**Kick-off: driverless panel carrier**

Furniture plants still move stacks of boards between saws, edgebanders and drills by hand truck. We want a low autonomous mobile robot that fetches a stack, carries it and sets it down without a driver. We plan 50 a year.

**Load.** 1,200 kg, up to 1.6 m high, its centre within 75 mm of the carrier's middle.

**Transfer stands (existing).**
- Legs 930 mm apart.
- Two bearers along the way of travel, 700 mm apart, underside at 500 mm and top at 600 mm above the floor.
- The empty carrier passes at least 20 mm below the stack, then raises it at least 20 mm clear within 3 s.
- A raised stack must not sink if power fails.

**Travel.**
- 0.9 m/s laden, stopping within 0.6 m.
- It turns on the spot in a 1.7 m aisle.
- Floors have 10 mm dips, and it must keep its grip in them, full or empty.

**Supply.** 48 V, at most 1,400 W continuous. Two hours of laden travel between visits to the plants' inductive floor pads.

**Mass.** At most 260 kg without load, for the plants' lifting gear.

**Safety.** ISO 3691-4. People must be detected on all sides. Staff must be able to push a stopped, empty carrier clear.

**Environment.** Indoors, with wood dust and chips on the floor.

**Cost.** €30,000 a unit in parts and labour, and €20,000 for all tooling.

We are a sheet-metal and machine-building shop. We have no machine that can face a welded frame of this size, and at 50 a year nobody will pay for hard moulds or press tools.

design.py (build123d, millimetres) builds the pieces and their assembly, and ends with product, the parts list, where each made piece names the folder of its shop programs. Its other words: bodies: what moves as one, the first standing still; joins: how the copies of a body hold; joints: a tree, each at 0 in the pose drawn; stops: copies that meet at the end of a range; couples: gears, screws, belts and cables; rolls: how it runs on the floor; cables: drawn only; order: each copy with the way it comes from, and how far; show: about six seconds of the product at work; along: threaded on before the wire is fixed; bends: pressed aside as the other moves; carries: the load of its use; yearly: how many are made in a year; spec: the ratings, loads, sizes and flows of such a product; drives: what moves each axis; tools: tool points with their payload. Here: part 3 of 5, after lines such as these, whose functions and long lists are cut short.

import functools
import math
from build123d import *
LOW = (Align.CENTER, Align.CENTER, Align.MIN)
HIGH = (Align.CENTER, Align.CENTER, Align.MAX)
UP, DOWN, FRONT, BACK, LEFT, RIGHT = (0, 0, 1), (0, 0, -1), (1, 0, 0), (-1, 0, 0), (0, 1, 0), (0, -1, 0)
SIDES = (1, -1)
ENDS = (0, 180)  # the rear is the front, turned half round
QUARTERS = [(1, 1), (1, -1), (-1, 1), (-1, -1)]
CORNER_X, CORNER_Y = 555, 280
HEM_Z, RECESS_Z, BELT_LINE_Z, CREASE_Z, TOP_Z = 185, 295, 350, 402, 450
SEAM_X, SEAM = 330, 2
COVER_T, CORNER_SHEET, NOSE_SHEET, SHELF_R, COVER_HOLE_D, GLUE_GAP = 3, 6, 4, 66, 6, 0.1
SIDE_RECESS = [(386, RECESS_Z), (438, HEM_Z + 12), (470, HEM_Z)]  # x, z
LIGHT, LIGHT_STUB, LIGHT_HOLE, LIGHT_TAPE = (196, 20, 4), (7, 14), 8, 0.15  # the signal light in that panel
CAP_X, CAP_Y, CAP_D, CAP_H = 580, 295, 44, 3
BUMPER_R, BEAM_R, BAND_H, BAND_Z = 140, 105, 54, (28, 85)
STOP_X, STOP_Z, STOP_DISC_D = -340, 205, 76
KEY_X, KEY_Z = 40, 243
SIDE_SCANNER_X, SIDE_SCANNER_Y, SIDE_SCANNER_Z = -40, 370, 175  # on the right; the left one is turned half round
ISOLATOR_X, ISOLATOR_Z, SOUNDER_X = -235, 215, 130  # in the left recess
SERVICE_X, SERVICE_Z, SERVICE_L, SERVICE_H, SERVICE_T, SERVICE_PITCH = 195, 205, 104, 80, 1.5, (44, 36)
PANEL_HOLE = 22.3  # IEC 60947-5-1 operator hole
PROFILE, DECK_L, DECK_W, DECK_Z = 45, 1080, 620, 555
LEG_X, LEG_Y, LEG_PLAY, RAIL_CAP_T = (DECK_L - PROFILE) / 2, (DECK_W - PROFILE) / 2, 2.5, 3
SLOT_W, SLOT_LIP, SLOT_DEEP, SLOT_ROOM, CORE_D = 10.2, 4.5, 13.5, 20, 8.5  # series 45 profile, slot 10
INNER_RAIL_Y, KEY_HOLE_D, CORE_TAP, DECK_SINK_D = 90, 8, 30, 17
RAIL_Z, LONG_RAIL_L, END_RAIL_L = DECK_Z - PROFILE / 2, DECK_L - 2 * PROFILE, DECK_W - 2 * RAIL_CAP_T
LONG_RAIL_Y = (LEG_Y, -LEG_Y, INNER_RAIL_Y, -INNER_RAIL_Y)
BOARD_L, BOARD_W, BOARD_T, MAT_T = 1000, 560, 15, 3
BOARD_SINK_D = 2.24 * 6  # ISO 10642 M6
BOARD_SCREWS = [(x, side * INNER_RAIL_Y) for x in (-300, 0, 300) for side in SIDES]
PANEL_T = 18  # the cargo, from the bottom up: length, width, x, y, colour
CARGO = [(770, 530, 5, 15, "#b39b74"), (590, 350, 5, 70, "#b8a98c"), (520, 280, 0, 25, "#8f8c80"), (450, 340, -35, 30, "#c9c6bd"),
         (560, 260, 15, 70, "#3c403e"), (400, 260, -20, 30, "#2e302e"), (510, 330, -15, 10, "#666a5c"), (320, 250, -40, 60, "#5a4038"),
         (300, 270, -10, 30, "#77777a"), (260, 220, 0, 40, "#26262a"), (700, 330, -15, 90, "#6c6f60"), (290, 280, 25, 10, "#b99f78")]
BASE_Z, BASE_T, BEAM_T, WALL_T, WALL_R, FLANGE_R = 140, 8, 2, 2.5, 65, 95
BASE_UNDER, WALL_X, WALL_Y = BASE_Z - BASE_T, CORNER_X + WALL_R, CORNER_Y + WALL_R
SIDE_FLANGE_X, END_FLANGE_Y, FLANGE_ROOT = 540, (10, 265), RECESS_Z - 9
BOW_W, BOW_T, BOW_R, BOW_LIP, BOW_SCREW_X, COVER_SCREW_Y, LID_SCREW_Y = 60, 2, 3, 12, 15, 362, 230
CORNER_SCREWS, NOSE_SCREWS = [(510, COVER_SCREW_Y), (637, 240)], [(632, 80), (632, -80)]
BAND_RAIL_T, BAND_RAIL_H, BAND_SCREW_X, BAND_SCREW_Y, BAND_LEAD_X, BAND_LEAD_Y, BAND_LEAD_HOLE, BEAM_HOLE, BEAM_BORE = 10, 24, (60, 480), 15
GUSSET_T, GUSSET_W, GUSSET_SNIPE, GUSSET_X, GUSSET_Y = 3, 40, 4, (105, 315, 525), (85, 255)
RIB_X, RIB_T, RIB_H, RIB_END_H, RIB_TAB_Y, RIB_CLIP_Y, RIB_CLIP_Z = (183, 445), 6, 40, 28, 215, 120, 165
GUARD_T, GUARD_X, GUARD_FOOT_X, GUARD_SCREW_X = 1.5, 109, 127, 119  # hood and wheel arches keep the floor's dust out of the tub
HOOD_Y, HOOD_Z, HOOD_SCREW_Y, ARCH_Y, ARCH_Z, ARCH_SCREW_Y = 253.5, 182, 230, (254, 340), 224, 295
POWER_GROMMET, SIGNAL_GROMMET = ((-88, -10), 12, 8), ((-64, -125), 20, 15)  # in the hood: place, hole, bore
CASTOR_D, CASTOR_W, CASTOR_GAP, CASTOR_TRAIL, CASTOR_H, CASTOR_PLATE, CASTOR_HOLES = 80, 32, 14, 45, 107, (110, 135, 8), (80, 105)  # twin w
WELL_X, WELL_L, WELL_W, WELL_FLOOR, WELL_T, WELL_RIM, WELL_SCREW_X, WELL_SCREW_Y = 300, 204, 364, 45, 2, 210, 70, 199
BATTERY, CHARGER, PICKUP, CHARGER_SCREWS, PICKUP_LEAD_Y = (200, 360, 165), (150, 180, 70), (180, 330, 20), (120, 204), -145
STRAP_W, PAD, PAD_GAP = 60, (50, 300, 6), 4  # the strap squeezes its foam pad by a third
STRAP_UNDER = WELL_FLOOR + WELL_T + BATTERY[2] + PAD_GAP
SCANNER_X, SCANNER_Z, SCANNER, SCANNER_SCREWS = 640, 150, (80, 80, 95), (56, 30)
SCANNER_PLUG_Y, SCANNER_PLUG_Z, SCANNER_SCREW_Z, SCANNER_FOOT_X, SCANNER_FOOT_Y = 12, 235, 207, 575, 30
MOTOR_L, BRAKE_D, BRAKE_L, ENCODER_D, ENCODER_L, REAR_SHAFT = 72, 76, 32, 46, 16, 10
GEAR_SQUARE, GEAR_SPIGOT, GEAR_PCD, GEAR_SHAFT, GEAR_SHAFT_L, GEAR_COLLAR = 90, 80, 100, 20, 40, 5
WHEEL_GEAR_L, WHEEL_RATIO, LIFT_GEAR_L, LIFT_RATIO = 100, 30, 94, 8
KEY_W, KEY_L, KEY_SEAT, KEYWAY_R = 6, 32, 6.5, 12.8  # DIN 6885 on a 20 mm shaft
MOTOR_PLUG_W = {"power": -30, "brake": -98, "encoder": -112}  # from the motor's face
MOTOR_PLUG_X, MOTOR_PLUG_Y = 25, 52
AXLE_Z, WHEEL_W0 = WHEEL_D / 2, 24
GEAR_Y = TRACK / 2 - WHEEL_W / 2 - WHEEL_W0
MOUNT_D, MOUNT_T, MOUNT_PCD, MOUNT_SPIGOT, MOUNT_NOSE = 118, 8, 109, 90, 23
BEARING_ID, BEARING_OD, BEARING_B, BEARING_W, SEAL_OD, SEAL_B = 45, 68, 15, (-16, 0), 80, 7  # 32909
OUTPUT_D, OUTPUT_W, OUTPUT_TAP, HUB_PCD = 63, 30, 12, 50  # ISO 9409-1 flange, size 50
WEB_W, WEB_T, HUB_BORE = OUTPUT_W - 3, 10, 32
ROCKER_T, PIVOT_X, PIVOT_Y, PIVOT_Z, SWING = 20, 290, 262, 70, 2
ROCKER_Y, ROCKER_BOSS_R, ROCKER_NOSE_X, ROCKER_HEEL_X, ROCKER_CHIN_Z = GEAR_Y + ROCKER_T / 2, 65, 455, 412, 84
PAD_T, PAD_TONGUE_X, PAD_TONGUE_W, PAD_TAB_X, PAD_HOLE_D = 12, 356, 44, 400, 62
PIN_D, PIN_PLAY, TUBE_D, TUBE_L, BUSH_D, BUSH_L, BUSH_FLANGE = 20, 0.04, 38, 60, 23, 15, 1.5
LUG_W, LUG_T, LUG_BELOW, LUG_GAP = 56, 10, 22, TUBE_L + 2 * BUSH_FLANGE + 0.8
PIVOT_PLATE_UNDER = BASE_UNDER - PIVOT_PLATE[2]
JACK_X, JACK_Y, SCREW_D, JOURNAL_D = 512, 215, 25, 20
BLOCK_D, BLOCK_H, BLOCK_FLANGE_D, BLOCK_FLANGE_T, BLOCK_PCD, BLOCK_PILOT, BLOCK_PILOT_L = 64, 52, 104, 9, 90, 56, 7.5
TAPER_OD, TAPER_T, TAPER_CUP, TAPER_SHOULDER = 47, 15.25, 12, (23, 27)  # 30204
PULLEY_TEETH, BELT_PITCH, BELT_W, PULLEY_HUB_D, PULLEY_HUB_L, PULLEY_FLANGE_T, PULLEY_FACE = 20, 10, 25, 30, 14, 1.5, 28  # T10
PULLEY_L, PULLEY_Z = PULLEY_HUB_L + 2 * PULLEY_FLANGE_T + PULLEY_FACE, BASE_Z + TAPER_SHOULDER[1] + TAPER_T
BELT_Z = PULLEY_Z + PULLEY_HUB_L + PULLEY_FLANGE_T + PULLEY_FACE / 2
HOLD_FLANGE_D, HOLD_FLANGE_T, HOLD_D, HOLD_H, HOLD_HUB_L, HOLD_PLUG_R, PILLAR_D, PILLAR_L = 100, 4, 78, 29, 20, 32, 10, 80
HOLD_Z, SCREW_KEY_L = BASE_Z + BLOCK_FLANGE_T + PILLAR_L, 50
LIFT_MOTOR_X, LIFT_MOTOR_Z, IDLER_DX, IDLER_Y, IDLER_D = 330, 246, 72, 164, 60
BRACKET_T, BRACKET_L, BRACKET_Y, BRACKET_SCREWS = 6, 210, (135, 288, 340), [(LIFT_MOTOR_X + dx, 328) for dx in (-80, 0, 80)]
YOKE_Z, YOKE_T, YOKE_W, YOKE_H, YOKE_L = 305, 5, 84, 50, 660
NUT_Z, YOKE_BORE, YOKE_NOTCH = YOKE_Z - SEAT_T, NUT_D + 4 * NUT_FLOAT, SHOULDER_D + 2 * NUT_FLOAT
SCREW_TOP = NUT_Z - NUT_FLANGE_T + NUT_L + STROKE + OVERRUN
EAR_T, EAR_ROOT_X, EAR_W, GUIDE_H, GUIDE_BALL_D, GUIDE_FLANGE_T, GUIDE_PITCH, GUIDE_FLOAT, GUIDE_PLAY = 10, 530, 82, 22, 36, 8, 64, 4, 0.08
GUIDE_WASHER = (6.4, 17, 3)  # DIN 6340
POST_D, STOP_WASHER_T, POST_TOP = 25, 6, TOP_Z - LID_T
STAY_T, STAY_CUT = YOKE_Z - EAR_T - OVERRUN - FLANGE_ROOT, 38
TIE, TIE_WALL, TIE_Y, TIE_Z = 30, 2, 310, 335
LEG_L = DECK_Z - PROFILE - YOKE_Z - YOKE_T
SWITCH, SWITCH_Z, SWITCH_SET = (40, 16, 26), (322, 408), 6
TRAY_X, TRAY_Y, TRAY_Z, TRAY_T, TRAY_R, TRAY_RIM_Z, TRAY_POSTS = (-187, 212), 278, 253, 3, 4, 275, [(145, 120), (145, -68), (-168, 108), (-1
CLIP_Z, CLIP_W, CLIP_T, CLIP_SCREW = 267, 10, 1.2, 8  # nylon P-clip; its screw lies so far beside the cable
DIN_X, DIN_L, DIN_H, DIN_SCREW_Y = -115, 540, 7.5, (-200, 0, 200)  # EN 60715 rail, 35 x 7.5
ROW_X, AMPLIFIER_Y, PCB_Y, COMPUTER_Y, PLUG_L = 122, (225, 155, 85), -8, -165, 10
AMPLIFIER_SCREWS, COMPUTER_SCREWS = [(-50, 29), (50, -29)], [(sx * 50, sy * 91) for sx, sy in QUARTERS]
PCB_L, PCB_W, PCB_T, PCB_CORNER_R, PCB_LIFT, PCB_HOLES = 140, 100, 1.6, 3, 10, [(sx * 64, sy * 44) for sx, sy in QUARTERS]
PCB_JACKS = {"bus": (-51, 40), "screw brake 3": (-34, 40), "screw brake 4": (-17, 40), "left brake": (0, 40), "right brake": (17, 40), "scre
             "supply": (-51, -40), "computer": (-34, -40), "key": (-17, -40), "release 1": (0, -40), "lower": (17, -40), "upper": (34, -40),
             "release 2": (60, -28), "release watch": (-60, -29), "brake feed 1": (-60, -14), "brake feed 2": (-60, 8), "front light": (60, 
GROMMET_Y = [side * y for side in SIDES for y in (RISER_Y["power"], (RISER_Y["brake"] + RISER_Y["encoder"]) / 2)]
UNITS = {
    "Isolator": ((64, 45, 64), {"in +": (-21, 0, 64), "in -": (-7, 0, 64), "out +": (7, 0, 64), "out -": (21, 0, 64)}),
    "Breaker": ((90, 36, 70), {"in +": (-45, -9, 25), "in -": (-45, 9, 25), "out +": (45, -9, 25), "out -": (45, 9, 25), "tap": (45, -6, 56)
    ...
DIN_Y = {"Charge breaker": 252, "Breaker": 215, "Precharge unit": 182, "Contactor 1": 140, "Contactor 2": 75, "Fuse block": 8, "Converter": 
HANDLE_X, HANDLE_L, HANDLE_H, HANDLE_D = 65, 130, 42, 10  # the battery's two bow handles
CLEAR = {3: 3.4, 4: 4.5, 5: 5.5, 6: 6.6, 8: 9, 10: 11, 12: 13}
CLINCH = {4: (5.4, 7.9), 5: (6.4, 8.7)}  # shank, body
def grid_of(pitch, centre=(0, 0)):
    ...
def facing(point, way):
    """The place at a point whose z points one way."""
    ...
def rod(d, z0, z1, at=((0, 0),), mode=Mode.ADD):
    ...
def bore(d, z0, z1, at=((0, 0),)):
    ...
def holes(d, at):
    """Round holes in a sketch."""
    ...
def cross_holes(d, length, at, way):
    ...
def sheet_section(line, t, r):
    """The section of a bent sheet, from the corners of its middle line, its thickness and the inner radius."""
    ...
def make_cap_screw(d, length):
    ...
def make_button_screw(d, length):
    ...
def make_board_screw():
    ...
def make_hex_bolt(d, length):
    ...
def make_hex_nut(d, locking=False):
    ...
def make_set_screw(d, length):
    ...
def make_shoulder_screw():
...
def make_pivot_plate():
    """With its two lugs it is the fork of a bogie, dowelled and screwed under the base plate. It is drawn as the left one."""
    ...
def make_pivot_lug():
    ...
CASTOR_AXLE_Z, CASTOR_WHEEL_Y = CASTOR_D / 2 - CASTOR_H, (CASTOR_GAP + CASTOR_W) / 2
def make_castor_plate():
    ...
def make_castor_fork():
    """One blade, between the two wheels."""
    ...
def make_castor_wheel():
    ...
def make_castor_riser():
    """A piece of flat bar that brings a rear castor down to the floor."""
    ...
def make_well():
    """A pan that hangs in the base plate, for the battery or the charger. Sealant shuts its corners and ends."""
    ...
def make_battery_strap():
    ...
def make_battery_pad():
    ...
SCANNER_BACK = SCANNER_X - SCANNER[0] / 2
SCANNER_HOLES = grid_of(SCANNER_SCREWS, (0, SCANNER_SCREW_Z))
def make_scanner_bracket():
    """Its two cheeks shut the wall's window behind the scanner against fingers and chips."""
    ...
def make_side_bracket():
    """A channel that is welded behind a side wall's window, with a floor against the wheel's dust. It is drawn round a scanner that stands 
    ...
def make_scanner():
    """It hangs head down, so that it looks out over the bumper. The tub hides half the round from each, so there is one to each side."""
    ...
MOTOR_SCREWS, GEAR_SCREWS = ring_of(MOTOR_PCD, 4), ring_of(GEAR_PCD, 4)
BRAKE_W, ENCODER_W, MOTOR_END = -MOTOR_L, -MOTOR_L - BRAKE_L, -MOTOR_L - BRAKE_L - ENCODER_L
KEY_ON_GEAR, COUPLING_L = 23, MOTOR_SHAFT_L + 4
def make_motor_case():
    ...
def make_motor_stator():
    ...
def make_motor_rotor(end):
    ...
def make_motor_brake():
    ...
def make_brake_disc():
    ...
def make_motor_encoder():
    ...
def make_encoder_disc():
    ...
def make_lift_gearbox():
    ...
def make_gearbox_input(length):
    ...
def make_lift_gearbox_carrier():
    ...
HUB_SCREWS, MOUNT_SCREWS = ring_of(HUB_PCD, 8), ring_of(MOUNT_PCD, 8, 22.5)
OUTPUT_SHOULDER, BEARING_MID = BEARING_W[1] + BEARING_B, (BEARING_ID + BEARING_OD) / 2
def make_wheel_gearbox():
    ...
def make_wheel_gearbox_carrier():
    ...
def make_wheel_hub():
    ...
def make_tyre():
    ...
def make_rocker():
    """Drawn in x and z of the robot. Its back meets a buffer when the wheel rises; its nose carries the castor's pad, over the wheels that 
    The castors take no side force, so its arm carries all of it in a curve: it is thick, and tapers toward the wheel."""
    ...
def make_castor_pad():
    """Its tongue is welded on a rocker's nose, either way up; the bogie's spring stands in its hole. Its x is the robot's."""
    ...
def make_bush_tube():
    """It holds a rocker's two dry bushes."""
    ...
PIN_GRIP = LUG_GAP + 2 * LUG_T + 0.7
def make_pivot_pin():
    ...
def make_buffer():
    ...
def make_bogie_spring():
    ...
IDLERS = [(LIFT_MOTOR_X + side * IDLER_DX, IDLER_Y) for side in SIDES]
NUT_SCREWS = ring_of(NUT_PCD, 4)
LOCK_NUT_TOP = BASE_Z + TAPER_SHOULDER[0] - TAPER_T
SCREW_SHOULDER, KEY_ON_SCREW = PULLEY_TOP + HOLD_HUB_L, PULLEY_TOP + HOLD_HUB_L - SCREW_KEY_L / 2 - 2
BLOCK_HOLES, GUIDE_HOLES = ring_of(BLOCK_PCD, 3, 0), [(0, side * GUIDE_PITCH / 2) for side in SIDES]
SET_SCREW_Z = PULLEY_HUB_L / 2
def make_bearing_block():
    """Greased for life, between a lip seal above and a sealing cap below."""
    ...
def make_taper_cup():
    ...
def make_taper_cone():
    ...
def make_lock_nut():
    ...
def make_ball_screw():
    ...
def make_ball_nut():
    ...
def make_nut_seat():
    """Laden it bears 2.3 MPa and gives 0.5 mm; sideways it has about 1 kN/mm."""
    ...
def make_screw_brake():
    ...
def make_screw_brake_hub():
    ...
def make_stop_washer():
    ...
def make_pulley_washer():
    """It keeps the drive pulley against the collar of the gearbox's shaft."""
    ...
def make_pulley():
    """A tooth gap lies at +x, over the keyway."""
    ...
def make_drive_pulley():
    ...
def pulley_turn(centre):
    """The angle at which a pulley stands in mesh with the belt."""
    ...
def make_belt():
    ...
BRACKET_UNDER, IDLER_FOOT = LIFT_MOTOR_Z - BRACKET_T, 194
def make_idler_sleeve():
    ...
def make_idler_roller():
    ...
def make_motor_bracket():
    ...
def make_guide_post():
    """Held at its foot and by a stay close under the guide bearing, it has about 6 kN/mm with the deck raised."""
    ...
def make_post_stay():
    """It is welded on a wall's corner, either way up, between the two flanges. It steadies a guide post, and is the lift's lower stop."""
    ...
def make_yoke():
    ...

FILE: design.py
@functools.cache
def make_guide_ear():
    """It is welded under a yoke, carries a guide bearing, and lands on its post's stay."""
    half = [(EAR_ROOT_X - CAP_X, -EAR_W / 2), (4, -EAR_W / 2), (25, -14)]
    with BuildPart() as ear:
        with BuildSketch() as outline:
            Polygon(*half, *[(x, -y) for x, y in half[::-1]], align=None)
            fillet(outline.vertices(), 6)
            Circle((POST_D + GUIDE_FLOAT) / 2, mode=Mode.SUBTRACT)
            holes(6, GUIDE_HOLES)
        extrude(amount=-EAR_T)
    return ear.part


@functools.cache
def make_guide_bearing():
    """Its wide holes let it find the post's place, and its ball the post's lean."""
    with BuildPart() as housing:
        with BuildSketch():
            SlotCenterToCenter(GUIDE_PITCH, 20, rotation=90)
        extrude(amount=GUIDE_FLANGE_T)
        rod(GUIDE_BALL_D + 8, 0, GUIDE_H)
        with Locations((0, 0, GUIDE_H / 2)):
            Sphere(GUIDE_BALL_D / 2, mode=Mode.SUBTRACT)
        bore(POST_D + 5, 0, GUIDE_H)
        bore(6 + GUIDE_FLOAT, 0, GUIDE_FLANGE_T, GUIDE_HOLES)
    return housing.part


@functools.cache
def make_guide_ball():
    with BuildPart() as ball:
        Sphere(GUIDE_BALL_D / 2)
        Box(GUIDE_BALL_D, GUIDE_BALL_D, GUIDE_H - 2, mode=Mode.INTERSECT)
        bore(POST_D - PIN_PLAY + GUIDE_PLAY, -GUIDE_H, GUIDE_H)
    return ball.part


TIE_L = 2 * JACK_X - YOKE_W


@functools.cache
def make_tie():
    with BuildPart() as tie:
        with BuildSketch(Plane.YZ):
            RectangleRounded(TIE, TIE, 2 * TIE_WALL)
            RectangleRounded(TIE - 2 * TIE_WALL, TIE - 2 * TIE_WALL, TIE_WALL, mode=Mode.SUBTRACT)
        extrude(amount=TIE_L / 2, both=True)
    return tie.part


@functools.cache
def make_limit_switch():
    """Its back is y = 0, and it senses the tie toward +y."""
    with BuildPart() as switch:
        Box(*SWITCH, align=(Align.CENTER, Align.MIN, Align.CENTER))
        fillet(switch.edges().filter_by(Axis.Y), 3)
        cross_holes(4, 18, [(x, 0, 0) for x, _ in SWITCH_SCREWS[:2]], (0, 1, 0))
    return switch.part


# ---------------------------------------------------------------- deck

def profile_section():
    half, floor = PROFILE / 2, PROFILE / 2 - SLOT_DEEP
    groove = [(half, SLOT_W / 2), (half - SLOT_LIP, SLOT_W / 2), (half - SLOT_LIP, SLOT_ROOM / 2), (floor + 4, SLOT_ROOM / 2), (floor, SLOT_ROOM / 2 - 4)]
    with BuildSketch() as section:
        RectangleRounded(PROFILE, PROFILE, 3)
        with PolarLocations(0, 4):
            Polygon(*groove, *[(x, -y) for x, y in groove[::-1]], align=None, mode=Mode.SUBTRACT)
        with GridLocations(PROFILE - 12, PROFILE - 12, 2, 2):
            RectangleRounded(8, 8, 1.5, mode=Mode.SUBTRACT)
        Circle(CORE_D / 2, mode=Mode.SUBTRACT)
    return section.sketch


def profile(length):
    """A length of profile along z, with an M10 thread in its core at both ends."""
    with BuildPart() as bar:
        extrude(profile_section(), length)
        for end in (0, length):
            bore(10, end - CORE_TAP, end + CORE_TAP)
    return bar.part


END_RAIL_KEYS = [END_RAIL_L / 2 + y for y in LONG_RAIL_Y]


@functools.cache
def make_leg():
    return profile(LEG_L)


@functools.cache
def make_long_rail():
    return profile(LONG_RAIL_L)


@functools.cache
def make_end_rail():
    """It lies on two legs, and carries the long rails' screws in its inner slot. Its y is up."""
    with BuildPart() as rail:
        extrude(profile_section(), END_RAIL_L)
        cross_holes(KEY_HOLE_D, PROFILE, [(0, 0, z) for z in END_RAIL_KEYS], (1, 0, 0))  # a hex key reaches those screws through these
        cross_holes(CLEAR[10], PROFILE, [(0, 0, z) for z in END_RAIL_KEYS[:2]], (0, 1, 0))  # the deck's four screws
        cross_holes(DECK_SINK_D, 2 * SLOT_DEEP, [(0, PROFILE / 2, z) for z in END_RAIL_KEYS[:2]], (0, 1, 0))
    return rail.part


@functools.cache
def make_rail_cap():
    with BuildPart() as cap:
        with BuildSketch():
            RectangleRounded(PROFILE, PROFILE, 3)
        extrude(amount=RAIL_CAP_T)
        chamfer(cap.edges().group_by(Axis.Z)[-1], 1)
        rod(CORE_D - 1.5, -10, 0)
        with Locations(*[(0, 0, -z) for z in (2, 5, 8)]):  # the peg's barbs, as the core squeezes them
            Cone(CORE_D / 2 - 0.7, CORE_D / 2, 1.2, align=HIGH)
            Cylinder(CORE_D / 2 + 0.045, 1, align=LOW)
    return cap.part


def make_deck_board():
    with BuildPart() as board:
        with BuildSketch():
            RectangleRounded(BOARD_L, BOARD_W, 5)
        extrude(amount=BOARD_T)
        with Locations(*[(x, y, BOARD_T) for x, y in BOARD_SCREWS]):
            CounterSinkHole(CLEAR[6] / 2, BOARD_SINK_D / 2, counter_sink_angle=90)
    return board.part


def make_deck_mat():
    with BuildPart() as mat:
        with BuildSketch():
            RectangleRounded(BOARD_L, BOARD_W, 5)
            holes(16, BOARD_SCREWS)
        extrude(amount=MAT_T)
    return mat.part


def make_cargo(k):
    with BuildPart() as panel:
        Box(*CARGO[k][:2], PANEL_T, align=LOW)
    return panel.part


# ---------------------------------------------------------------- electrics

TRAY_UNDER = TRAY_Z - TRAY_T
DIN_SCREWS = [(DIN_X, y) for y in DIN_SCREW_Y]
UNIT_SCREWS = [*[(ROW_X + dx, y + dy) for y in AMPLIFIER_Y for dx, dy in AMPLIFIER_SCREWS], *[(ROW_X + dx, COMPUTER_Y + dy) for dx, dy in COMPUTER_SCREWS]]
PCB_POSTS = [(ROW_X + dx, PCB_Y + dy) for dx, dy in PCB_HOLES]

# P-clips on the tray's rim keep the leads off the belt and the lift frame: size, place, the way the rim faces, the way to the screw.
CLIPS = {
    "left stop": (5, (-165, TRAY_Y), LEFT, FRONT), "right stop": (5, (-165, -TRAY_Y), RIGHT, FRONT), "network": (5, (SERVICE_X - SERVICE_PITCH[0] / 2, -TRAY_Y), RIGHT, BACK),
    "sounder": (5, (SOUNDER_X, TRAY_Y), LEFT, BACK), "front light": (5, (TRAY_X[1], 30), FRONT, LEFT), "rear light": (5, (TRAY_X[0], -115), BACK, LEFT),
    "charger data": (5, (TRAY_X[1], -40), FRONT, LEFT), "battery data": (5, (TRAY_X[0], -150), BACK, LEFT),
    "screw brake 1": (5, (TRAY_X[1], 100), FRONT, LEFT), "screw brake 2": (5, (TRAY_X[1], -192), FRONT, LEFT), "screw brake 3": (5, (TRAY_X[0], 192), BACK, RIGHT), "screw brake 4": (5, (TRAY_X[0], -192), BACK, LEFT),
    "reset": (5, (SERVICE_X, -TRAY_Y), RIGHT, BACK), "front scan": (5, (TRAY_X[1], -70), FRONT, LEFT), "rear scan": (5, (TRAY_X[0], -225), BACK, LEFT),
    "front scanner": (6, (TRAY_X[1], -SCANNER_PLUG_Y), FRONT, LEFT), "rear scanner": (6, (TRAY_X[0], -85), BACK, LEFT),
    "front edges": (8, (BAND_LEAD_X, -TRAY_Y), RIGHT, BACK), "rear edges": (8, (-BAND_LEAD_X, TRAY_Y), LEFT, FRONT), "key": (8, (KEY_X, -TRAY_Y), RIGHT, FRONT),
    "release": (8, (TRAY_X[1], -262), FRONT, LEFT), "limits": (8, (TRAY_X[1], -225), FRONT, LEFT), "charger": (8, (RIB_X[0] + RIB_T / 2 + CLIP_T + 4, TRAY_Y), LEFT, BACK)}
CLIP_PLACES = {name: Plane((*point, CLIP_Z), to_screw, out).location for name, (_, point, out, to_screw) in CLIPS.items()}
CLIP_SCREWS = [CLIP_PLACES[name] * Pos(d / 2 + CLIP_SCREW, 0) for name, (d, *_) in CLIPS.items()]
RIB_CLIP = Plane((RIB_X[0] + RIB_T / 2, RIB_CLIP_Y, RIB_CLIP_Z), DOWN, FRONT).location  # one more holds the charger's lead along the cross rib
CLIP_FIXINGS = [*CLIP_SCREWS, RIB_CLIP * Pos(4 + CLIP_SCREW, 0)]


def make_tray():
    t, stub = TRAY_T, TRAY_R + 2 * TRAY_T
    x0, x1, y, floor = TRAY_X[0] + t / 2, TRAY_X[1] - t / 2, TRAY_Y - t / 2, TRAY_Z - t / 2
    with BuildPart() as tray:
        extrude(Plane.XZ * sheet_section([(x0, TRAY_RIM_Z), (x0, floor), (x1, floor), (x1, TRAY_RIM_Z)], t, TRAY_R), TRAY_Y - stub, both=True)
        extrude(Plane.YZ.offset((x0 + x1) / 2) * sheet_section([(-y, TRAY_RIM_Z), (-y, floor), (y, floor), (y, TRAY_RIM_Z)], t, TRAY_R), (x1 - x0 + t) / 2 - stub, both=True)
        bore(CLEAR[6], TRAY_UNDER, TRAY_Z, TRAY_POSTS)
        bore(CLINCH[4][0], TRAY_UNDER, TRAY_Z, DIN_SCREWS + UNIT_SCREWS)
        bore(4.2, TRAY_UNDER, TRAY_Z, PCB_POSTS)
        bore(30, TRAY_UNDER, TRAY_Z, [(0, y) for y in GROMMET_Y])
        with Locations(*CLIP_SCREWS):
            Cylinder(CLINCH[4][0] / 2, 3 * t, mode=Mode.SUBTRACT)
    return tray.part


@functools.cache
def make_tray_post():
    with BuildPart() as post:
        with BuildSketch():
            RegularPolygon(6.5, 6, major_radius=False)
        extrude(amount=TRAY_UNDER - BASE_Z)
        rod(6, -10, 0)
        bore(6, TRAY_UNDER - BASE_Z - 14, TRAY_UNDER - BASE_Z)
    return post.part


def make_din_rail():
    line = [(-17.5, DIN_H - 0.5), (-13, DIN_H - 0.5), (-13, 0.5), (13, 0.5), (13, DIN_H - 0.5), (17.5, DIN_H - 0.5)]
    with BuildPart() as rail:
        extrude(Plane.XZ * sheet_section(line, 1, 0.8), DIN_L / 2, both=True)
        bore(CLEAR[4], 0, 1, [(0, y) for y in DIN_SCREW_Y])
    return rail.part


def plug_way(name, plug):
    """The way in which a plug leaves its unit."""
    (_, _, high), plugs = UNITS[name]
    x, _, z = plugs[plug]
    return Vector(0, 0, 1) if z == high else Vector(math.copysign(1, x), 0, 0)


def unit_case(name):
    """A bought unit's case, with its plugs in their sockets."""
    size, plugs = UNITS[name]
    with BuildPart() as case:
        Box(*size, align=LOW)
        fillet(case.edges().filter_by(Axis.Z), 2)
        with Locations(*[facing(point, plug_way(name, plug)) for plug, point in plugs.items()]):
            Box(11, 11, PLUG_L, align=LOW)
    return case.part


@functools.cache
def make_rail_unit(name):
    (_, wide, high), _ = UNITS[name]
    with BuildPart() as unit:
        add(unit_case(name))
        with BuildSketch(Plane.XZ):  # the catches that snap under the rail's lips
            Polygon((17.55, 0), (17.55, -1.02), (16.9, -1.02), (17.8, -3.5), (19, -3.5), (19, 0), align=None)
            mirror(about=Plane.YZ)
        extrude(amount=wide / 2 - 3, both=True)
        if name.lower().endswith("breaker"):
            with Locations((0, 0, high)):
                Box(12, wide - 6, 12, align=LOW)  # its lever
        if name == "Router":
            rod(9, high, high + 70, [(10, 0)])  # its aerial
    return unit.part


@functools.cache
def make_screwed_unit(name, screws, d):
    (long, wide, high), _ = UNITS[name]
    with BuildPart() as unit:
        add(unit_case(name))
        with Locations(*screws):
            Box(18, 2 * (abs(screws[0][1]) - wide / 2) + 1, 3, align=LOW)
        bore(CLEAR[d], 0, 3, screws)
        if name == "Computer":  # cooling fins
            with Locations((0, 0, high)), GridLocations(0, 10, 1, 16):
                Box(long, 5, 8, align=HIGH, mode=Mode.SUBTRACT)
    return unit.part

def make_battery():
    with BuildPart() as battery:
        add(unit_case("Battery"))
        fillet(battery.edges().group_by(Axis.Z)[0].filter_by(GeomType.LINE), 1.5)
        for side in SIDES:
            with BuildSketch(Plane.YZ.offset(side * HANDLE_X)), Locations((0, BATTERY[2])):
                RectangleRounded(HANDLE_L, 2 * HANDLE_H, 18)
                RectangleRounded(HANDLE_L - 2 * HANDLE_D, 2 * (HANDLE_H - HANDLE_D), 8, mode=Mode.SUBTRACT)
            extrude(amount=HANDLE_D / 2, both=True)
    return battery.part


def make_isolator():
    """Its face toward +y lies against the wall."""
    _, deep, high = UNITS["Isolator"][0]
    with BuildPart() as isolator:
        add(unit_case("Isolator"))
        cross_holes(22, 24, [(0, deep / 2, high / 2)], LEFT)
    return isolator.part


def make_pickup():
    with BuildPart() as coil:
        with BuildSketch():
            RectangleRounded(*PICKUP[:2], 20)
        extrude(amount=-PICKUP[2])
        rod(16, 0, 14, [(0, PICKUP_LEAD_Y)])  # its gland
        bore(5, -14, 0, grid_of(CHARGER_SCREWS))
    return coil.part


def make_interface_board():
    with BuildPart() as board:
        with BuildSketch():
            RectangleRounded(PCB_L, PCB_W, PCB_CORNER_R)
            holes(3.2, PCB_HOLES)
        extrude(amount=PCB_T)
    return board.part


# ---------------------------------------------------------------- where the copies stand

FLIP = Rot(180, 0, 0)


def at(points, z, turn=Location()):
    return [Pos(x, y, z) * turn for x, y in points]


def within(outer, inner):
    return [a * b for a in outer for b in inner]


def along(places, *heights):
    return within(places, [Pos(0, 0, z) for z in heights])


BOTH_ENDS = [Rot(0, 0, angle) for angle in ENDS]
FOUR_CORNERS = [*BOTH_ENDS, *within(BOTH_ENDS, [FLIP])]  # for a flat piece: front left, rear right, and turned over front right, rear left
DRIVES = [Plane((0, side * GEAR_Y, AXLE_Z), (-side, 0, 0), (0, side, 0)).location for side in SIDES]
LIFT_DRIVE = Plane((LIFT_MOTOR_X, JACK_Y, LIFT_MOTOR_Z), RIGHT, DOWN).location
MOTORS = [*along(DRIVES, -WHEEL_GEAR_L), *along([LIFT_DRIVE], -LIFT_GEAR_L)]
LIFT_SHAFT = Pos(LIFT_MOTOR_X, JACK_Y, LIFT_MOTOR_Z) * Rot(0, 0, pulley_turn((LIFT_MOTOR_X, JACK_Y))) * FLIP
DRIVE_PULLEY, LIFT_ENCODER = LIFT_SHAFT * Pos(0, 0, GEAR_COLLAR), MOTORS[2] * Pos(0, 0, BRAKE_L)
SCREWS = [Pos(*jack) * Rot(0, 0, pulley_turn(jack)) for jack in JACKS]
JACK_PLACES = [Pos(*jack) * Rot(0, 0, turn) for jack, turn in zip(JACKS, JACK_TURNS)]
LIFT_KEY = LIFT_SHAFT * Plane((KEY_SEAT, 0, KEY_ON_GEAR), UP, FRONT).location
TAPERS = within(at(JACKS, BASE_Z), [Pos(0, 0, TAPER_SHOULDER[0]) * FLIP, Pos(0, 0, TAPER_SHOULDER[1])])
TUBES = [facing((PIVOT_X, side * (PIVOT_Y - TUBE_L / 2), PIVOT_Z), (0, side, 0)) for side in SIDES]
PINS = [facing((PIVOT_X, side * (PIVOT_Y - LUG_GAP / 2 - LUG_T), PIVOT_Z), (0, side, 0)) for side in SIDES]
CASTOR_WHEELS = [facing((x - CASTOR_TRAIL, y + side * CASTOR_WHEEL_Y, CASTOR_D / 2), (0, side, 0)) for x, y in CASTORS for side in SIDES]
GUIDES = [Pos(x, y, YOKE_Z) * Rot(0, 0, 180 * (x < 0)) for x, y in POSTS]
GUIDE_SCREWS = within(GUIDES, at(GUIDE_HOLES, GUIDE_FLANGE_T))
SIDE_SCANNERS = within(BOTH_ENDS, [Pos(SIDE_SCANNER_X, -SIDE_SCANNER_Y, SIDE_SCANNER_Z - SCANNER_Z) * Rot(0, 0, -90) * Pos(-SCANNER_X, 0)])
SCANNERS = [*BOTH_ENDS, *SIDE_SCANNERS]  # front, rear, right, left
LIGHTS = within(BOTH_ENDS, [NOSE_PANEL.offset(LIGHT_TAPE).location])
BANDS = [end * Pos(0, 0, z) for end in BOTH_ENDS for z in BAND_Z]
BAND_FIXINGS = [facing(Vector(*point, BAND_H / 2) - Vector(way) * BEAM_T, -Vector(way)) for point, way in BAND_SCREWS]
GUSSETS = [Plane(point, inward, Vector(inward).cross(Vector(UP))).location for sx, sy in QUARTERS
           for point, inward in [*[((sx * x, sy * (CORNER_Y + BEAM_R - BEAM_T), 0), (0, -sy, 0)) for x in GUSSET_X], *[((sx * (CORNER_X + BEAM_R - BEAM_T), sy * y, 0), (-sx, 0, 0)) for y in GUSSET_Y]]]
PADS = [Pos(0, ROCKER_Y, CASTOR_H), Pos(0, -ROCKER_Y, CASTOR_H + PAD_T) * FLIP]
BOWS = at([(side * SEAM_X, 0) for side in SIDES], 0)
LEGS = [(sx * LEG_X, sy * LEG_Y) for sx, sy in QUARTERS]
RAIL_SCREWS = [facing((end * (LONG_RAIL_L / 2 + SLOT_LIP), y, RAIL_Z), (end, 0, 0)) for y in LONG_RAIL_Y for end in SIDES]
STOPS = [facing((STOP_X, side * WALL_Y, STOP_Z), (0, side, 0)) for side in SIDES]
KEY_SWITCH = facing((KEY_X, -WALL_Y, KEY_Z), RIGHT)
SERVICE = [facing((x, -WALL_Y, z), RIGHT) for x, z in grid_of(SERVICE_PITCH, (SERVICE_X, SERVICE_Z))]  # a button and a key switch, then two sockets
SOUNDER = facing((SOUNDER_X, WALL_Y, KEY_Z), LEFT)
BLOCKS = along([*STOPS, KEY_SWITCH, *SERVICE, SOUNDER], -WALL_T)
ISOLATOR = Pos(ISOLATOR_X, WALL_Y - WALL_T - UNITS["Isolator"][0][1] / 2, ISOLATOR_Z - UNITS["Isolator"][0][2] / 2)
RAIL_UNITS = {name: Pos(DIN_X, y, TRAY_Z + DIN_H) for name, y in DIN_Y.items()}
AMPLIFIERS = at([(ROW_X, y) for y in AMPLIFIER_Y], TRAY_Z)  # lift, left, right
COMPUTER = Pos(ROW_X, COMPUTER_Y, TRAY_Z)
BATTERY_PLACE, CHARGER_PLACE = (Pos(side * WELL_X, 0, WELL_FLOOR + WELL_T) for side in (-1, 1))
PCB_Z = TRAY_UNDER + PCB_LIFT
CARGO_PLACES = [Pos(x, y, DECK_Z + BOARD_T + MAT_T + k * PANEL_T) for k, (_, _, x, y, _) in enumerate(CARGO)]
CHEEK = Plane((SIDE_RECESS[0][0], 0, RECESS_Z), RECESS_SLANT, RECESS_SLANT.cross(Vector(LEFT))).offset(COVER_T / 2).location
COVER_FIXINGS = [*[(sx * x, sy * y) for sx, sy in QUARTERS for x, y in CORNER_SCREWS], *[(end * x, y) for end in SIDES for x, y in NOSE_SCREWS], *[(0, side * COVER_SCREW_Y) for side in SIDES]]

if __name__ == "__main__":
    assembly = Compound(children=[
        Location() * make_base_plate(),  # Base plate-1
        Location() * make_left_wall(),  # Left wall-1
        Location() * make_right_wall(),  # Right wall-1
        *[place * make_clinch_nut(5) for side in SIDES for place in at(wall_nuts(side), RECESS_Z - WALL_T, FLIP)],  # Wall nut
        *[place * make_bumper_beam() for place in BOTH_ENDS],  # Bumper beam
        *[place * make_bumper_gusset() for place in GUSSETS],  # Bumper gusset
        *[Pos(0, 0, FLANGE_ROOT + STAY_T / 2) * place * make_post_stay() for place in FOUR_CORNERS],  # Post stay
        *[Pos(x, 0) * make_cross_rib() for x in RIB_X],  # Cross rib
        *[Pos(PIVOT_X, 0) * place * Pos(-PIVOT_X, 0) * make_pivot_plate() for place in BOTH_ENDS],  # Pivot plate
        *[Pos(PIVOT_X, y, PIVOT_Z) * Rot(90, 0, 0) * make_pivot_lug() for y in LUG_Y],  # Pivot lug
        *[place * make_dowel() for place in at(DOWELS[::2], PIVOT_PLATE_UNDER)],  # Pivot dowel
        *[place * make_diamond_dowel() for place in at(DOWELS[1::2], PIVOT_PLATE_UNDER)],  # Diamond dowel
        *[place * make_cap_screw(8, 20) for place in at(PIVOT_SCREWS, PIVOT_PLATE_UNDER, FLIP)],  # Pivot screw
        *[place * make_edge_rubber() for place in BANDS],  # Safety edge
        *[place * make_edge_rail() for place in BANDS],  # Safety edge rail
        *[place * make_button_screw(5, 10) for place in within(BANDS, BAND_FIXINGS)],  # Edge screw
        *[band * facing(BAND_LEAD, RIGHT) * make_grommet(BEAM_HOLE, BEAM_BORE, BEAM_T, lip=1.5) for band in BANDS],  # Beam grommet
        *[place * make_snap_bushing() for place in at(BAND_LEADS, BASE_Z)],  # Cable bushing
        *[place * make_castor_plate() for place in at(CASTORS, CASTOR_H)],  # Castor plate
        *[place * make_castor_fork() for place in at(CASTORS, CASTOR_H)],  # Castor fork
        *[place * make_castor_wheel() for place in CASTOR_WHEELS],  # Castor wheel
        *[place * make_castor_riser() for place in at(CASTORS[2:], CASTOR_H)],  # Castor riser
        *[place * make_hex_bolt(10, 55) for place in at(CASTOR_BOLTS, CASTOR_H - CASTOR_PLATE[2], FLIP)],  # Castor bolt
        *[place * make_hex_nut(10, True) for place in at(CASTOR_BOLTS, BASE_Z)],  # Castor nut
        *[place * make_buffer() for place in at(BUFFERS, BASE_UNDER)],  # Buffer
        *[place * make_hex_nut(8, True) for place in at(BUFFERS, BASE_Z)],  # Buffer nut
        *[place * make_bogie_spring() for place in at(BOGIE_SPRINGS, BASE_UNDER)],  # Bogie spring
        *[Pos(0, side * ROCKER_Y) * Rot(90, 0, 0) * make_rocker() for side in SIDES],  # Rocker
        *[place * make_castor_pad() for place in PADS],  # Castor pad
        *[place * make_hex_bolt(10, 20) for place in at(PAD_SCREWS, CASTOR_H - CASTOR_PLATE[2], FLIP)],  # Pad screw
        *[place * make_bush_tube() for place in TUBES],  # Bush tube
        *[place * make_bush() for place in within(TUBES, [FLIP, Pos(0, 0, TUBE_L)])],  # Bush
        *[place * make_pivot_pin() for place in PINS],  # Pivot pin
        *[place * make_circlip(PIN_D) for place in along(PINS, PIN_GRIP + 0.05)],  # Pin circlip
        *[place * make_set_screw(5, 10) for place in at([(PIVOT_X, y) for y in LUG_Y[1:3]], PIVOT_Z - (PIN_D - PIN_PLAY) / 2 - 10, FLIP)],  # Pin screw
        *[place * make_ring(BEARING_ID, BEARING_MID, BEARING_B) for place in along(DRIVES, *BEARING_W)],  # Wheel bearing inner ring
        *[place * make_ring(BEARING_MID + 0.1, BEARING_OD, BEARING_B) for place in along(DRIVES, *BEARING_W)],  # Wheel bearing outer ring
        *[place * FLIP * make_shaft_seal(OUTPUT_D, SEAL_OD) for place in along(DRIVES, MOUNT_NOSE)],  # Axle seal
        *[place * make_wheel_hub() for place in DRIVES],  # Wheel hub
        *[place * make_tyre() for place in DRIVES],  # Tyre
        *[place * make_cap_screw(6, 16) for place in within(DRIVES, at(HUB_SCREWS, WEB_W + WEB_T))],  # Hub screw
        *[place * make_cap_screw(5, 20) for place in within(DRIVES, at(MOUNT_SCREWS, -MOUNT_T, FLIP))],  # Drive screw
        *[place * make_wheel_gearbox() for place in DRIVES],  # Wheel gearbox
        *[place * make_gearbox_input(WHEEL_GEAR_L) for place in DRIVES],  # Wheel gearbox sun
        *[place * make_wheel_gearbox_carrier() for place in DRIVES],  # Wheel gearbox carrier
        LIFT_DRIVE * make_lift_gearbox(),  # Lift gearbox-1
        LIFT_DRIVE * make_gearbox_input(LIFT_GEAR_L),  # Lift gearbox sun-1
        LIFT_SHAFT * make_lift_gearbox_carrier(),  # Lift gearbox carrier-1
        LIFT_KEY * make_key(KEY_L),  # Key-1
        *[place * make_motor_case() for place in MOTORS[:2]],  # Motor case
        *[place * make_motor_stator() for place in MOTORS[:2]],  # Motor stator
        *[place * make_motor_rotor(MOTOR_END) for place in MOTORS[:2]],  # Motor rotor
        *[place * make_motor_brake() for place in MOTORS[:2]],  # Motor brake
        *[place * make_brake_disc() for place in MOTORS[:2]],  # Brake disc
        *[place * make_motor_encoder() for place in MOTORS[:2]],  # Motor encoder
        *[place * make_encoder_disc() for place in MOTORS[:2]],  # Encoder disc
        MOTORS[2] * make_motor_case(),  # Lift motor case-1
        MOTORS[2] * make_motor_stator(),  # Lift motor stator-1
        MOTORS[2] * make_motor_rotor(MOTOR_END + BRAKE_L),  # Lift motor rotor-1
        LIFT_ENCODER * make_motor_encoder(),  # Lift encoder-1
        LIFT_ENCODER * make_encoder_disc(),  # Lift encoder disc-1
        *[place * make_cap_screw(5, 16) for place in within(MOTORS, at(MOTOR_SCREWS, -8, FLIP))],  # Motor screw
        Location() * make_drive_hood(),  # Drive hood-1
        *[place * make_wheel_arch() for place in BOTH_ENDS],  # Wheel arch
        *[place * make_cap_screw(6, 10) for place in at(HOOD_SCREWS + ARCH_SCREWS, BASE_Z + GUARD_T)],  # Guard screw
        *[place * Pos(*POWER_GROMMET[0], HOOD_Z + GUARD_T) * make_grommet(*POWER_GROMMET[1:], GUARD_T) for place in BOTH_ENDS],  # Power grommet
        *[place * Pos(*SIGNAL_GROMMET[0], HOOD_Z + GUARD_T) * make_grommet(*SIGNAL_GROMMET[1:], GUARD_T) for place in BOTH_ENDS],  # Signal grommet
        *[place * make_window_cover() for place in along(WINDOW_PLACES, BASE_Z)],  # Window cover
        *[place * make_bearing_block() for place in along(JACK_PLACES, BASE_Z)],  # Bearing block
        *[place * make_ring(6.4, PILLAR_D, PILLAR_L) for place in at(BLOCK_SCREWS, BASE_Z + BLOCK_FLANGE_T)],  # Brake pillar
        *[place * make_screw_brake() for place in along(JACK_PLACES, HOLD_Z)],  # Screw brake
        *[place * make_screw_brake_hub() for place in SCREWS],  # Screw brake hub
        *[place * make_cap_screw(6, 100) for place in at(BLOCK_SCREWS, HOLD_Z + HOLD_FLANGE_T)],  # Block screw
        *[place * make_taper_cup() for place in TAPERS],  # Taper bearing cup
        *[place * make_taper_cone() for place in TAPERS],  # Taper bearing cone
        *[place * make_shaft_seal(PULLEY_HUB_D, TAPER_OD) for place in at(JACKS, BASE_Z + BLOCK_H - 0.8, FLIP)],  # Block seal
        *[place * make_sealing_cap() for place in at(JACKS, BASE_Z - BLOCK_PILOT_L + 0.8)],  # Block cap
        *[place * make_lock_nut() for place in at(JACKS, LOCK_NUT_TOP)],  # Lock nut
        *[place * make_ball_screw() for place in SCREWS],  # Ball screw
        *[place * make_ball_nut() for place in at(JACKS, NUT_Z)],  # Ball nut
        *[place * make_nut_seat() for place in at(JACKS, NUT_Z)],  # Nut seat
        *[place * Plane((KEY_SEAT, 0, KEY_ON_SCREW), UP, FRONT).location * make_key(SCREW_KEY_L) for place in SCREWS],  # Screw key
        *[place * make_pulley() for place in along(SCREWS, PULLEY_Z)],  # Pulley
        *[place * make_stop_washer() for place in at(JACKS, SCREW_TOP)],  # Stop washer
        *[place * make_cap_screw(8, 20) for place in at(JACKS, SCREW_TOP + STOP_WASHER_T)],  # Washer screw
        *[place * make_guide_post() for place in at(POSTS, 0)],  # Guide post
        *[place * make_cap_screw(12, 25) for place in at(POSTS, BASE_UNDER, FLIP)],  # Post screw
        Location() * make_motor_bracket(),  # Motor bracket-1
        *[place * make_cap_screw(8, 16) for place in at(BRACKET_SCREWS, BASE_Z + BRACKET_T) + within([LIFT_DRIVE], at(GEAR_SCREWS, BRACKET_T))],  # Bracket screw
        DRIVE_PULLEY * make_drive_pulley(),  # Drive pulley-1
        DRIVE_PULLEY * facing((0, GEAR_SHAFT / 2 + 5, SET_SCREW_Z), LEFT) * make_set_screw(4, 5),  # Set screw-1
        DRIVE_PULLEY * Pos(0, 0, PULLEY_L) * make_pulley_washer(),  # Pulley washer-1
        DRIVE_PULLEY * Pos(0, 0, PULLEY_L + STOP_WASHER_T) * make_cap_screw(6, 30),  # Pulley screw-1
        *[place * make_idler_sleeve() for place in at(IDLERS, 0)],  # Idler sleeve
        *[place * make_idler_roller() for place in at(IDLERS, 0)],  # Idler roller
        *[place * make_hex_bolt(10, 70) for place in at(IDLERS, IDLER_FOOT, FLIP)],  # Idler bolt
        *[place * make_ring(10.5, 20, 2) for place in at(IDLERS, LIFT_MOTOR_Z)],  # Idler washer
        *[place * make_hex_nut(10, True) for place in at(IDLERS, LIFT_MOTOR_Z + 2)],  # Idler nut
        Pos(0, 0, BELT_Z - BELT_W / 2) * make_belt(),  # Belt-1
        *[place * make_yoke() for place in BOTH_ENDS],  # Yoke
        *[Pos(0, side * TIE_Y, TIE_Z) * make_tie() for side in SIDES],  # Tie
        *[place * make_guide_ear() for place in GUIDES],  # Guide ear
        *[place * make_guide_bearing() for place in GUIDES],  # Guide bearing
        *[place * make_guide_ball() for place in along(GUIDES, GUIDE_H / 2)],  # Guide ball
        *[place * make_ring(*GUIDE_WASHER) for place in GUIDE_SCREWS],  # Guide washer
        *[place * make_cap_screw(6, 20) for place in along(GUIDE_SCREWS, GUIDE_WASHER[2])],  # Guide screw
        *[place * make_shoulder_screw() for place in within(at(JACKS, NUT_Z), at(NUT_SCREWS, 0))],  # Nut screw
        *[place * make_leg() for place in at(LEGS, YOKE_Z + YOKE_T)],  # Leg
        *[place * make_cap_screw(10, 30) for place in at(LEGS, YOKE_Z, FLIP)],  # Leg screw
        *[Pos(-LONG_RAIL_L / 2, y, RAIL_Z) * Rot(0, 90, 0) * make_long_rail() for y in LONG_RAIL_Y],  # Long rail
        *[Pos(side * LEG_X, END_RAIL_L / 2, RAIL_Z) * Rot(90, 0, 0) * make_end_rail() for side in SIDES],  # End rail
        *[place * make_button_screw(10, 30) for place in RAIL_SCREWS],  # Rail screw
        *[Plane((sx * LEG_X, sy * END_RAIL_L / 2, RAIL_Z), FRONT, (0, sy, 0)).location * make_rail_cap() for sx, sy in QUARTERS],  # Rail cap
        *[place * make_cap_screw(10, 55) for place in at(LEGS, DECK_Z - SLOT_DEEP)],  # Deck screw
        *[place * make_slot_nut() for place in at(BOARD_SCREWS, DECK_Z - SLOT_LIP)],  # Slot nut
        Pos(0, 0, DECK_Z) * make_deck_board(),  # Deck board-1
        *[place * make_board_screw() for place in at(BOARD_SCREWS, DECK_Z + BOARD_T)],  # Board screw
        Pos(0, 0, DECK_Z + BOARD_T) * make_deck_mat(),  # Deck mat-1
        *[Pos(side * WELL_X, 0) * make_well() for side in SIDES],  # Well
        *[place * make_cap_screw(6, 10) for place in at(WELL_SCREWS, BASE_Z + WELL_T) + at(STRAP_SCREWS, BASE_Z + 2 * WELL_T) + at(SCANNER_FEET, BASE_Z + WALL_T) + at(TRAY_POSTS, TRAY_Z)],  # Frame screw
        BATTERY_PLACE * make_battery(),  # Battery-1
        Pos(-WELL_X, 0) * make_battery_strap(),  # Battery strap-1
        Pos(-WELL_X, 0, STRAP_UNDER - PAD[2]) * make_battery_pad(),  # Battery pad-1
        CHARGER_PLACE * make_screwed_unit("Charger", tuple(grid_of(CHARGER_SCREWS)), 5),  # Charger-1
        Pos(WELL_X, 0, WELL_FLOOR) * make_pickup(),  # Charging pick-up-1
        *[CHARGER_PLACE * place * make_cap_screw(5, 16) for place in at(grid_of(CHARGER_SCREWS), 3)],  # Charger screw
        *[place * make_scanner_bracket() for place in BOTH_ENDS],  # Scanner bracket
        *[place * make_side_bracket() for place in SIDE_SCANNERS],  # Side bracket
        *[place * make_scanner() for place in SCANNERS],  # Laser scanner
        *[place * facing((SCANNER_BACK - WALL_T, y, z), BACK) * make_button_screw(5, 10) for place in SCANNERS for y, z in SCANNER_HOLES],  # Scanner screw
        *[place * make_tray_post() for place in at(TRAY_POSTS, BASE_Z)],  # Tray post
        Location() * make_tray(),  # Tray-1
        *[place * make_clinch_nut(4) for place in at(DIN_SCREWS + UNIT_SCREWS, TRAY_UNDER, FLIP) + within(CLIP_SCREWS, at([(0, 0)], -TRAY_T, FLIP))],  # Tray nut

        *[CLIP_PLACES[name] * make_cable_clip(5) for name in CLIPS if CLIPS[name][0] == 5],  # Small clip
        *[CLIP_PLACES[name] * make_cable_clip(6) for name in CLIPS if CLIPS[name][0] == 6],  # Middle clip
        *[place * make_cable_clip(8) for place in [*[CLIP_PLACES[name] for name in CLIPS if CLIPS[name][0] == 8], RIB_CLIP]],  # Large clip
        *[place * make_ring(4.3, 9, 0.8) for place in along(CLIP_FIXINGS, 2 * CLIP_T)],  # Clip washer
        *[place * make_button_screw(4, 10) for place in along(CLIP_FIXINGS, 2 * CLIP_T + 0.8)],  # Clip screw
        *[Pos(0, y, TRAY_Z) * make_grommet(30, 24, TRAY_T) for y in GROMMET_Y],  # Tray grommet
        Pos(DIN_X, 0, TRAY_Z) * make_din_rail(),  # Mounting rail-1
        *[place * make_button_screw(4, 8) for place in at(DIN_SCREWS, TRAY_Z + 1) + at(UNIT_SCREWS, TRAY_Z + 3)],  # Tray screw
        RAIL_UNITS["Breaker"] * make_rail_unit("Breaker"),  # Breaker-1
        RAIL_UNITS["Charge breaker"] * make_rail_unit("Charge breaker"),  # Charge breaker-1
        RAIL_UNITS["Precharge unit"] * make_rail_unit("Precharge unit"),  # Precharge unit-1
        *[RAIL_UNITS[f"Contactor {k}"] * make_rail_unit("Contactor") for k in (1, 2)],  # Contactor
        RAIL_UNITS["Fuse block"] * make_rail_unit("Fuse block"),  # Fuse block-1
        RAIL_UNITS["Converter"] * make_rail_unit("Converter"),  # Converter-1
        RAIL_UNITS["Safety controller"] * make_rail_unit("Safety controller"),  # Safety controller-1
        RAIL_UNITS["Router"] * make_rail_unit("Router"),  # Router-1
        *[place * make_screwed_unit("Amplifier", tuple(AMPLIFIER_SCREWS), 4) for place in AMPLIFIERS],  # Servo amplifier
        COMPUTER * make_screwed_unit("Computer", tuple(COMPUTER_SCREWS), 4),  # Computer-1
        *[place * make_ring(3, 4.2, PCB_Z - TRAY_UNDER) for place in at(PCB_POSTS, TRAY_UNDER)],  # Stand-off
        Pos(ROW_X, PCB_Y, PCB_Z) * make_interface_board(),  # Interface board-1
        *[place * make_cap_screw(3, 8) for place in at(PCB_POSTS, PCB_Z + PCB_T)],  # Circuit board screw
        *[place * make_ring(PANEL_HOLE, STOP_DISC_D, 1) for place in STOPS],  # Stop disc
        *[place * make_stop_body() for place in along(STOPS, 1)],  # Emergency stop body
        *[place * make_stop_head() for place in along(STOPS, 1)],  # Emergency stop head
        KEY_SWITCH * make_key_switch(),  # Key switch-1
        Pos(SERVICE_X, -WALL_Y, SERVICE_Z) * Rot(90, 0, 0) * make_service_plate(),  # Service plate-1
        SERVICE[0] * Pos(0, 0, SERVICE_T) * make_push_button(),  # Push button-1
        SERVICE[1] * Pos(0, 0, SERVICE_T) * make_release_switch(),  # Release switch-1
        SERVICE[2] * Pos(0, 0, SERVICE_T) * make_panel_socket(),  # Network socket-1
        SERVICE[3] * Pos(0, 0, SERVICE_T) * make_panel_socket(),  # Charging socket-1
        SOUNDER * make_sounder(),  # Sounder-1
        facing((ISOLATOR_X, WALL_Y, ISOLATOR_Z), LEFT) * make_isolator_handle(),  # Isolator handle-1
        ISOLATOR * make_isolator(),  # Isolator-1
        *[place * make_contact_block() for place in BLOCKS],  # Contact block
        *[place * make_corner_cover_left() for place in BOTH_ENDS],  # Corner cover left
        *[place * make_corner_cover_right() for place in BOTH_ENDS],  # Corner cover right
        *[place * make_cover_rib() for place in within([Pos(0, 0, RECESS_Z + COVER_T / 2)], FOUR_CORNERS)],  # Cover rib
        *[place * make_recess_cheek() for place in [*within(BOTH_ENDS, [CHEEK]), *within(BOTH_ENDS, [CHEEK * FLIP])]],  # Recess cheek
        *[place * make_side_cover() for place in BOTH_ENDS],  # Side cover
        *[place * make_nose() for place in BOTH_ENDS],  # Nose
        *[place * make_nose_floor() for place in along(BOTH_ENDS, RECESS_Z)],  # Nose floor
        *[place * make_signal_light() for place in LIGHTS],  # Signal light
        *[place * make_button_screw(5, 10) for place in at(COVER_FIXINGS, RECESS_Z + COVER_T)],  # Cover screw
        *[place * make_lid_bow() for place in BOWS],  # Lid bow
        *[place * make_clinch_nut(5) for place in within(BOWS, at(BOW_NUTS, POST_TOP - BOW_T, FLIP))],  # Bow nut
        *[place * make_button_screw(5, 10) for place in within(BOWS, at(grid_of((2 * BOW_SCREW_X, 2 * COVER_SCREW_Y)), RECESS_Z + COVER_T + BOW_T))],  # Bow screw
        *[Pos(SEAM_X, -WALL_Y, z) * make_limit_switch() for z in SWITCH_Z],  # Limit switch
        *[facing((SEAM_X + x, -WALL_Y - BOW_T, z), RIGHT) * make_button_screw(4, 10) for x, z in SWITCH_SCREWS],  # Switch screw
        *[place * make_end_lid() for place in BOTH_ENDS],  # End lid
        Location() * make_middle_lid(),  # Middle lid-1
        *[place * make_button_screw(5, 10) for place in within(BOWS, at(BOW_NUTS, TOP_Z))],  # Lid screw
        *[place * make_post_cap() for place in at(POSTS, TOP_Z)],  # Post cap
        CARGO_PLACES[0] * make_cargo(0),  # Cargo panel A-1
        CARGO_PLACES[1] * make_cargo(1),  # Cargo panel B-1
        CARGO_PLACES[2] * make_cargo(2),  # Cargo panel C-1
        CARGO_PLACES[3] * make_cargo(3),  # Cargo panel D-1
        CARGO_PLACES[4] * make_cargo(4),  # Cargo panel E-1
        CARGO_PLACES[5] * make_cargo(5),  # Cargo panel F-1
        CARGO_PLACES[6] * make_cargo(6),  # Cargo panel G-1
        CARGO_PLACES[7] * make_cargo(7),  # Cargo panel H-1
        CARGO_PLACES[8] * make_cargo(8),  # Cargo panel I-1
        CARGO_PLACES[9] * make_cargo(9),  # Cargo panel J-1
        CARGO_PLACES[10] * make_cargo(10),  # Cargo panel K-1
        CARGO_PLACES[11] * make_cargo(11),  # Cargo panel L-1
    ])


# ---------------------------------------------------------------- harness

def plug(place, name, socket):
    """Where a cable leaves a unit's plug, and which way."""
    way = plug_way(name, socket)
    return end_at(place, Vector(UNITS[name][1][socket]) + way * PLUG_L, way)


def end_at(place, point, way):
    start = (place * Pos(point)).position
    return start, (place * Pos(Vector(point) + Vector(way))).position - start


def on_rail(name, socket):
    return plug(RAIL_UNITS[name], name.rstrip(" 12"), socket)


def on_board(jack):
    x, y = PCB_JACKS[jack]
    return Vector(ROW_X + x, PCB_Y + y, PCB_Z + PCB_T), Vector(UP)


def on_motor(place, socket, way=1):
    return end_at(place, (way * MOTOR_PLUG_X, MOTOR_PLUG_Y, MOTOR_PLUG_W[socket]), (way, 0, 0))


def on_block(k, aside=0):
    start, way = end_at(BLOCKS[k], (0, 0, -BLOCK_DEEP), DOWN)
    return start + Vector(aside, 0), way


def in_clip(name):
    """The middle of a clip's loop."""
    return (CLIP_PLACES[name] * Pos(0, 0, CLIPS[name][0] / 2 + CLIP_T)).position
